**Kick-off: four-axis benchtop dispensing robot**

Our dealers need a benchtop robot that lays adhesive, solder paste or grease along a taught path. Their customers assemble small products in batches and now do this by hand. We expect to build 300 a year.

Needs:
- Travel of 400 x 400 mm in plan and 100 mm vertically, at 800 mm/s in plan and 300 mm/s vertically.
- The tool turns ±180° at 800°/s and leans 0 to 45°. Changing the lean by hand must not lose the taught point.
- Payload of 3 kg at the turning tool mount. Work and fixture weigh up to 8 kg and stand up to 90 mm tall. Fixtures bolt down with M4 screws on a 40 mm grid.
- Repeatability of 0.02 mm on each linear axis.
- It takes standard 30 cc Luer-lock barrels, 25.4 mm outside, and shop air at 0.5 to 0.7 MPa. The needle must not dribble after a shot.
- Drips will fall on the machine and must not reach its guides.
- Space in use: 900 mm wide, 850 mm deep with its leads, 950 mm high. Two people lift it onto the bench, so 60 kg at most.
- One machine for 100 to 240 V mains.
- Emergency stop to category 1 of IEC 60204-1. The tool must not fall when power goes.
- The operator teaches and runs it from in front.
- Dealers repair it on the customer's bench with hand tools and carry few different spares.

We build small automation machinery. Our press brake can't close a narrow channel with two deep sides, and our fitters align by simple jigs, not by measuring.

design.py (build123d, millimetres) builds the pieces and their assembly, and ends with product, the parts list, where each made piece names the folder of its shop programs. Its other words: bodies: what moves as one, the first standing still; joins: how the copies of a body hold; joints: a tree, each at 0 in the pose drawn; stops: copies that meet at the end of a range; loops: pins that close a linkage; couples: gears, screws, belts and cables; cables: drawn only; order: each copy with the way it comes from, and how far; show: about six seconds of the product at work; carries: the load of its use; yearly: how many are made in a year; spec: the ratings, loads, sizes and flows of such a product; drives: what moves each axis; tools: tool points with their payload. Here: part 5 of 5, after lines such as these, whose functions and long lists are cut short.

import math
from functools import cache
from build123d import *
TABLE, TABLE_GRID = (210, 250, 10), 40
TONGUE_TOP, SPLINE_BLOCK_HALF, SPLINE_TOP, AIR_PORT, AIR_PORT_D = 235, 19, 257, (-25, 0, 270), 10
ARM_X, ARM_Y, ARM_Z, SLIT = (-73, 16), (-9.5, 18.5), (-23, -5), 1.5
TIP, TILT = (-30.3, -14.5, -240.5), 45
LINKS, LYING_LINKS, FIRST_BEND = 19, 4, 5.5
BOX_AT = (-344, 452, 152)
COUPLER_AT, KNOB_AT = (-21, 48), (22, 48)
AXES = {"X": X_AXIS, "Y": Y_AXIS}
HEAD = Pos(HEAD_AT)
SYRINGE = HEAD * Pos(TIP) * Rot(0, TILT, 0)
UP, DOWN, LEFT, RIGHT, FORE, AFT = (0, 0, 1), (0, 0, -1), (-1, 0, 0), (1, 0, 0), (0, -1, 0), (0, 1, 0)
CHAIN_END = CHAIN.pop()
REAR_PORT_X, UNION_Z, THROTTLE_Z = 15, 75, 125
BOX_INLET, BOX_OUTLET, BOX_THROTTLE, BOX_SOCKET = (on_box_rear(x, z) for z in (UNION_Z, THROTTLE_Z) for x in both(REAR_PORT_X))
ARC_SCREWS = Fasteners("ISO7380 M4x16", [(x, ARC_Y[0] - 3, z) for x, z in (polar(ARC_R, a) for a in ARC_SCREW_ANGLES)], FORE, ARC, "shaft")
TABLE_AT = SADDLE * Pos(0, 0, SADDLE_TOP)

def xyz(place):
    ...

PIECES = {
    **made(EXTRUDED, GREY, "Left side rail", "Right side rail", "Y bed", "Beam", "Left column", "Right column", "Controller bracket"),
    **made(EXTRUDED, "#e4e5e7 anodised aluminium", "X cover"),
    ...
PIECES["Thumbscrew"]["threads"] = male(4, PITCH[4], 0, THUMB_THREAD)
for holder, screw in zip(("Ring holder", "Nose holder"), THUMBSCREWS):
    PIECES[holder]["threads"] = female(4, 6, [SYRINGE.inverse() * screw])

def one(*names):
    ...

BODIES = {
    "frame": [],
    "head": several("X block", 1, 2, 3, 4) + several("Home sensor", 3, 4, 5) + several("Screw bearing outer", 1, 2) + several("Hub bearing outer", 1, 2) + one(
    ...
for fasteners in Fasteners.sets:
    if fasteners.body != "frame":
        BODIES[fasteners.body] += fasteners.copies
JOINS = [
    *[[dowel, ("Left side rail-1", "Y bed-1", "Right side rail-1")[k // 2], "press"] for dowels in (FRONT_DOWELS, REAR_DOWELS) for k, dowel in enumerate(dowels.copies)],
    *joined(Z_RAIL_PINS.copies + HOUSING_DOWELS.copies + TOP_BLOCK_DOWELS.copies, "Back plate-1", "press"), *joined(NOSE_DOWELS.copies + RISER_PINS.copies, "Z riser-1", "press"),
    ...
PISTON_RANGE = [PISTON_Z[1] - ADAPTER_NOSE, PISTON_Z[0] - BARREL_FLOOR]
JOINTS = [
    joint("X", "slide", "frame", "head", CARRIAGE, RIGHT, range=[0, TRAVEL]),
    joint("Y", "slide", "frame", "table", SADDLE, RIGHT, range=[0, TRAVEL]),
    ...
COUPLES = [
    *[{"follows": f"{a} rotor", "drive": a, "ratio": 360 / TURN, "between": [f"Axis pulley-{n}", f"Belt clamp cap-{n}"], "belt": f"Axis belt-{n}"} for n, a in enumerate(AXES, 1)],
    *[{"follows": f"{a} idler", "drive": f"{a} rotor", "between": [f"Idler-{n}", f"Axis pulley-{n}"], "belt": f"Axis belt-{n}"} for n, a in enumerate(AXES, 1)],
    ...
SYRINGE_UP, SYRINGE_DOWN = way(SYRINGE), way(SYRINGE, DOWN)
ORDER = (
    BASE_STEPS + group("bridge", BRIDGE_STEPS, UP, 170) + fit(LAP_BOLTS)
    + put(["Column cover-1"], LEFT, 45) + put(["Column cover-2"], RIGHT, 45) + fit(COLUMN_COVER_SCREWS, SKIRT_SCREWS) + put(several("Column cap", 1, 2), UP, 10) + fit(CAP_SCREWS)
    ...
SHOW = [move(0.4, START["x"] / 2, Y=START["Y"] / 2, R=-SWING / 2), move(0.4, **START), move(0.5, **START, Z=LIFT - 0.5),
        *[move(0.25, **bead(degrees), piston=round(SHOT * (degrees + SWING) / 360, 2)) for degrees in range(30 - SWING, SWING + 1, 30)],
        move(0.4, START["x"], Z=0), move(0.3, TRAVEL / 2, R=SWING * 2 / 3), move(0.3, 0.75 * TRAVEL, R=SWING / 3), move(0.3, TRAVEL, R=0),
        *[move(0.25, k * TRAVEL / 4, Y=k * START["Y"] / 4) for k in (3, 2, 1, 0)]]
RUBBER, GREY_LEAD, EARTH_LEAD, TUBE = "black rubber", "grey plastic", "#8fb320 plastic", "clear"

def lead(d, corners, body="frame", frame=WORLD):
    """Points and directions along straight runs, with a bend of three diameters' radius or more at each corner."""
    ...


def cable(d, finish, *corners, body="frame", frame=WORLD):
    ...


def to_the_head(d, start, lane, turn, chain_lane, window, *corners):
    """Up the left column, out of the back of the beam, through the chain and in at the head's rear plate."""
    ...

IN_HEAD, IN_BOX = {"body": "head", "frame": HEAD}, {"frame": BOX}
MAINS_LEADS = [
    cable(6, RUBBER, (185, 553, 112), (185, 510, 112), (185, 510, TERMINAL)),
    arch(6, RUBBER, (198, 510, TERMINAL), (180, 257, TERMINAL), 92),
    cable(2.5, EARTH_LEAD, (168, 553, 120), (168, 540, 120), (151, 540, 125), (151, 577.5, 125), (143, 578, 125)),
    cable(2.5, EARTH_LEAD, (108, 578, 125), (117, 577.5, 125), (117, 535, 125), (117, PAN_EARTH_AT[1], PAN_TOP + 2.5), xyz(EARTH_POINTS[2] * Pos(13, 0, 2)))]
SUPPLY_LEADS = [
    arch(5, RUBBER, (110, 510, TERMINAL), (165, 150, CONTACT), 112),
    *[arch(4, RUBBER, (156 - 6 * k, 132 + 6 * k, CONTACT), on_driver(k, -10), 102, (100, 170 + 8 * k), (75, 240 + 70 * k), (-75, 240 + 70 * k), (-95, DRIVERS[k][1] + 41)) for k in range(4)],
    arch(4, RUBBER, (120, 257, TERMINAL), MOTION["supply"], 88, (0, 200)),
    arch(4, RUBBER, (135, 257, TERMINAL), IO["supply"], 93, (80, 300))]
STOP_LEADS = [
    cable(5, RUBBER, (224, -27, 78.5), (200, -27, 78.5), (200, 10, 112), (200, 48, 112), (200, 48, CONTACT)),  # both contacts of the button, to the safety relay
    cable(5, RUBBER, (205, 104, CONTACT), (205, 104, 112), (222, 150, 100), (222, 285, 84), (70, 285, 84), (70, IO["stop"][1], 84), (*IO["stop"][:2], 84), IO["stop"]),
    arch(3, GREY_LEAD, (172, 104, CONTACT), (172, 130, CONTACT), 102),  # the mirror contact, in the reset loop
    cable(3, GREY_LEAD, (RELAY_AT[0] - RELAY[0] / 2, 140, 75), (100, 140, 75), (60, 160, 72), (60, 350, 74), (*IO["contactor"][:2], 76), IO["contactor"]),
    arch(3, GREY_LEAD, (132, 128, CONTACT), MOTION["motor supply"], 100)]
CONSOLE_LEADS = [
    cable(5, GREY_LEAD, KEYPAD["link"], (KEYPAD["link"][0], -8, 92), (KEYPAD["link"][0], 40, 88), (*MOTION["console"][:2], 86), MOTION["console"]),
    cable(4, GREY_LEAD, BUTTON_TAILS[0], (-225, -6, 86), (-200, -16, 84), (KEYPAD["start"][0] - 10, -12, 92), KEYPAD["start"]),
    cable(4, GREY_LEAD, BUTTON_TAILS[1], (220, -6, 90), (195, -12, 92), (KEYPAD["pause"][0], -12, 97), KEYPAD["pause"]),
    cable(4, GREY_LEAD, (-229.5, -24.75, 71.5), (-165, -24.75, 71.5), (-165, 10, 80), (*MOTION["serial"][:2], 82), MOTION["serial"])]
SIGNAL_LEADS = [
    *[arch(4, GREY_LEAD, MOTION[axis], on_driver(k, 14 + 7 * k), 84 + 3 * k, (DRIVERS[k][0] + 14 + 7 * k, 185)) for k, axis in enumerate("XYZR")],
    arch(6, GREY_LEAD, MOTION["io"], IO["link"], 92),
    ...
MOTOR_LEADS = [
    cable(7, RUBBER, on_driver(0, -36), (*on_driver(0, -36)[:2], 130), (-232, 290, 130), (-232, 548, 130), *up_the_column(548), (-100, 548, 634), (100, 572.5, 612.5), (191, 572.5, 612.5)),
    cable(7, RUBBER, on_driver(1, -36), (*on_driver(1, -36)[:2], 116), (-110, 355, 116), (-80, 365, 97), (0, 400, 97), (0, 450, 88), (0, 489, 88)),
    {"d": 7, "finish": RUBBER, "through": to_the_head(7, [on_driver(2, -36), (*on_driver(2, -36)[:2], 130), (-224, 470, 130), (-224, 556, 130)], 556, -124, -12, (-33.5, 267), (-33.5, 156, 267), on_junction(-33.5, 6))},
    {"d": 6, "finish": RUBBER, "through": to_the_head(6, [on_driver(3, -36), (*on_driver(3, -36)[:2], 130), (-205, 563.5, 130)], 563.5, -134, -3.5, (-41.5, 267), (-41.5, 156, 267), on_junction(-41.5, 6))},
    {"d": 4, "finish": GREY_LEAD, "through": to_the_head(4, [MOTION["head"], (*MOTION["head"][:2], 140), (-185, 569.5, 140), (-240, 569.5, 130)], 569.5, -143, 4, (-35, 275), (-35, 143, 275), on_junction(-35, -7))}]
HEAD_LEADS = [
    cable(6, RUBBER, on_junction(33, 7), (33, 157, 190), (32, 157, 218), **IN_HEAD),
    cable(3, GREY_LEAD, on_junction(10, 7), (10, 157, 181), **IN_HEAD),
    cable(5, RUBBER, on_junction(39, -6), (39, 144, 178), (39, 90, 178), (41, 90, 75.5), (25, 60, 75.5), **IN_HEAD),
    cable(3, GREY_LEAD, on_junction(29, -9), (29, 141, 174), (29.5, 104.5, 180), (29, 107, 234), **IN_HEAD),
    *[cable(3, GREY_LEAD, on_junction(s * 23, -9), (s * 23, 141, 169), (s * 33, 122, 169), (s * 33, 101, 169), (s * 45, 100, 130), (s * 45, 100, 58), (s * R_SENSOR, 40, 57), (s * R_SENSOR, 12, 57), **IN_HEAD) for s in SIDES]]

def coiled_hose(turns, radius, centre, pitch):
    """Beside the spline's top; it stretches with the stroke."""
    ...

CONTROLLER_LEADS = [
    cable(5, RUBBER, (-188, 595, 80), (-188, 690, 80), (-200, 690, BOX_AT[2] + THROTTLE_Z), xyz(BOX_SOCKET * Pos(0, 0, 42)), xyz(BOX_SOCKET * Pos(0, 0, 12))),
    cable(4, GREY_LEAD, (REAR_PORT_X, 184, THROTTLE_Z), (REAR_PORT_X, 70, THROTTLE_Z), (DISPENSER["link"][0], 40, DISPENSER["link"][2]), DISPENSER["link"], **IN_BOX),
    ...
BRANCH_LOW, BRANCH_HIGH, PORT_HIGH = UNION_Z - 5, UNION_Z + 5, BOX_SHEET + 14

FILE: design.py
AIR_LINES = [
    cable(4, TUBE, (-15, 161, BRANCH_LOW), (-15, 125, BRANCH_LOW), (15, 85, 48), (15, 48, 48), **IN_BOX),  # supply to regulator
    cable(4, TUBE, (29, 48, 48), (29, 85, 48), (18, 110, PORT_HIGH), (18, 133, PORT_HIGH), **IN_BOX),  # regulator to valve
    cable(4, TUBE, (27, 150, PORT_HIGH), (43, 150, PORT_HIGH), (43, 128, BRANCH_LOW), (15, 128, BRANCH_LOW), (15, 161, BRANCH_LOW), **IN_BOX),  # valve to outlet
    cable(4, TUBE, (15, 161, BRANCH_HIGH), (15, 115, BRANCH_HIGH), (COUPLER_AT[0], 55, COUPLER_AT[1]), (COUPLER_AT[0], 14, COUPLER_AT[1]), **IN_BOX),  # outlet to the coupler in front
    cable(4, TUBE, (-15, 161, BRANCH_HIGH), (-15, 135, BRANCH_HIGH), (-19.5, 135, THROTTLE_Z), (-19.5, 180, THROTTLE_Z), **IN_BOX),  # supply to throttle
    cable(4, TUBE, (-10.5, 180, THROTTLE_Z), (-10.5, 105, THROTTLE_Z), (-20, 105, PORT_HIGH), (-20, 133, PORT_HIGH), **IN_BOX),  # throttle to ejector
    cable(4, TUBE, (18, 167, PORT_HIGH), (18, 184, PORT_HIGH), (-20, 184, PORT_HIGH), (-20, 167, PORT_HIGH), **IN_BOX),  # the valve's exhaust to the ejector's vacuum
    cable(4, TUBE, xyz(BOX_OUTLET * Pos(0, 0, 12)), xyz(BOX_OUTLET * Pos(0, 0, 34)), (-215, 682, BOX_AT[2] + UNION_Z), (-215, 682, 80), (-215, 595, 80)),
    {"d": 4, "finish": TUBE, "through":
        to_the_head(4, [(-215, 571, 80), (-215, 545, 80), (-245, 545, 100), (-245, 574.5, 115)], 574.5, -151, 10, (-42, 275), (-42, 96, 277), (-42, 96, 195), (-42, 62, 195), (-42, 62, 296), (-44, 34, 296), (-44, 14, 296))
        + coiled_hose(turns=4, radius=14, centre=(-30, 14, 296), pitch=4.5) + [["slider", xyz(HEAD * Pos(AIR_PORT)), list(RIGHT)]]},
    {"d": 4, "finish": TUBE, "through": lead(4, [(0, 0, ARM_Z[0]), (0, 0, ARM_Z[0] - 8)], "shaft", HEAD) + [["syringe", xyz(SYRINGE * Pos(0, 0, 172)), SYRINGE_DOWN]]}]

product = {
    "name": "Four-axis benchtop dispensing robot",
    "yearly": 300,
    "pieces": PIECES,
    "bodies": BODIES,
    "joins": JOINS,
    "joints": JOINTS,
    "stops": [{"joint": "tilt", "at": at, "between": ["Arc-1", screw]} for at, screw in zip((0, -TILT), ARC_SCREWS.copies)]
    + [{"joint": "piston", "at": at, "between": one("Piston", end)} for at, end in zip(PISTON_RANGE, ("Barrel adapter", "Barrel"))],
    "loops": [{"between": [f"link {LINKS}", "head"], "at": xyz(CHAIN_END), "axis": list(AFT)}],
    "couples": COUPLES,
    "drives": [
        *[{"joint": a, "by": [f"Axis motor-{n}", f"Axis rotor-{n}"], "rated": 70, "peak": 125, "speed": 800} for n, a in enumerate(AXES, 1)],
        {"joint": "Z", "by": one("Z motor", "Z rotor"), "rated": 170, "peak": 280, "speed": 300, "brake": True},
        {"joint": "R", "by": one("R motor", "R rotor"), "rated": 0.8, "peak": 1.2, "speed": 800}],
    "tools": [{"on": "Needle-1", "at": xyz(SYRINGE), "payload_kg": 3}, {"on": "Table-1", "at": xyz(TABLE_AT * Pos(0, 0, TABLE[2])), "payload_kg": 8}],

    # 100 to 240 V, 4 A slow fuse: inlet and switch, then both supplies. The earth wire has its own stud on the rear panel, and a bonding lead goes on to the bottom pan; each lug lies on a toothed washer on bare metal.
    #   Toothed washers under the panel's bolts and the decks' screws bond the side rails, the bed and both decks.
    # 48 V, 7.3 A, motor supply: through the contactor to four drivers (7 A peak), and to a sensing input of the motion board.
    #   Driver 1 to the X motor (4 A) up the left column, driver 2 to the Y motor (4 A), drivers 3 and 4 through the chain and the junction block to the Z (4 A) and R (2 A) motors.
    # 24 V, 2.2 A, control supply: the motion board (step, direction and a ready input for each driver, the five home sensors, console, pendant, serial port), the IO board, its fan (0.1 A) and the safety relay (0.15 A).
    #   The two contacts of the emergency stop go to the relay's two channels. Its instant contact cuts the dispense controller (0.3 A; the valve falls shut and vents the barrel), the user's outputs
    #   and the Z brake (0.3 A, by the head's signal cable). The drivers stop the axes, and 0.2 s later its delayed contact drops the contactor (0.1 A).
    #   It closes again only on a reset from the start button, and only if the contactor's mirror contact shows it open. The brake also falls, without the processor, whenever the 48 V fails.
    # Air, 7 bar at most, from the controller's rear inlet. Valve on: regulator, valve and rear outlet, then up the column, through the chain, the rotary elbow, the spline's bore, its nipple and a short hose onto the piston.
    #   Valve off: the barrel vents through the ejector
    "cables": MAINS_LEADS + SUPPLY_LEADS + STOP_LEADS + CONSOLE_LEADS + SIGNAL_LEADS + MOTOR_LEADS + HEAD_LEADS + CONTROLLER_LEADS + AIR_LINES,
    # Screws on the moving bodies, set screws and lock nuts go in with medium thread locker.
    # The long belts are set to 35 N a strand, the Z belt to 32 and the R belt to 15, by their note when plucked; more would overload the motors' bearings.
    # Clinch parts are pressed in before the sheets are coated, and their threads are masked; chain links snap together
    "order": ORDER,
    "show": SHOW,
    "carries": [{"on": ["Table-1"], "newtons": 80}, {"on": ["Tool arm-1"], "newtons": 30}],
    "spec": {"size": [736, 723, 846], "grams": 53000, "volts": 230, "watts": 300},
}
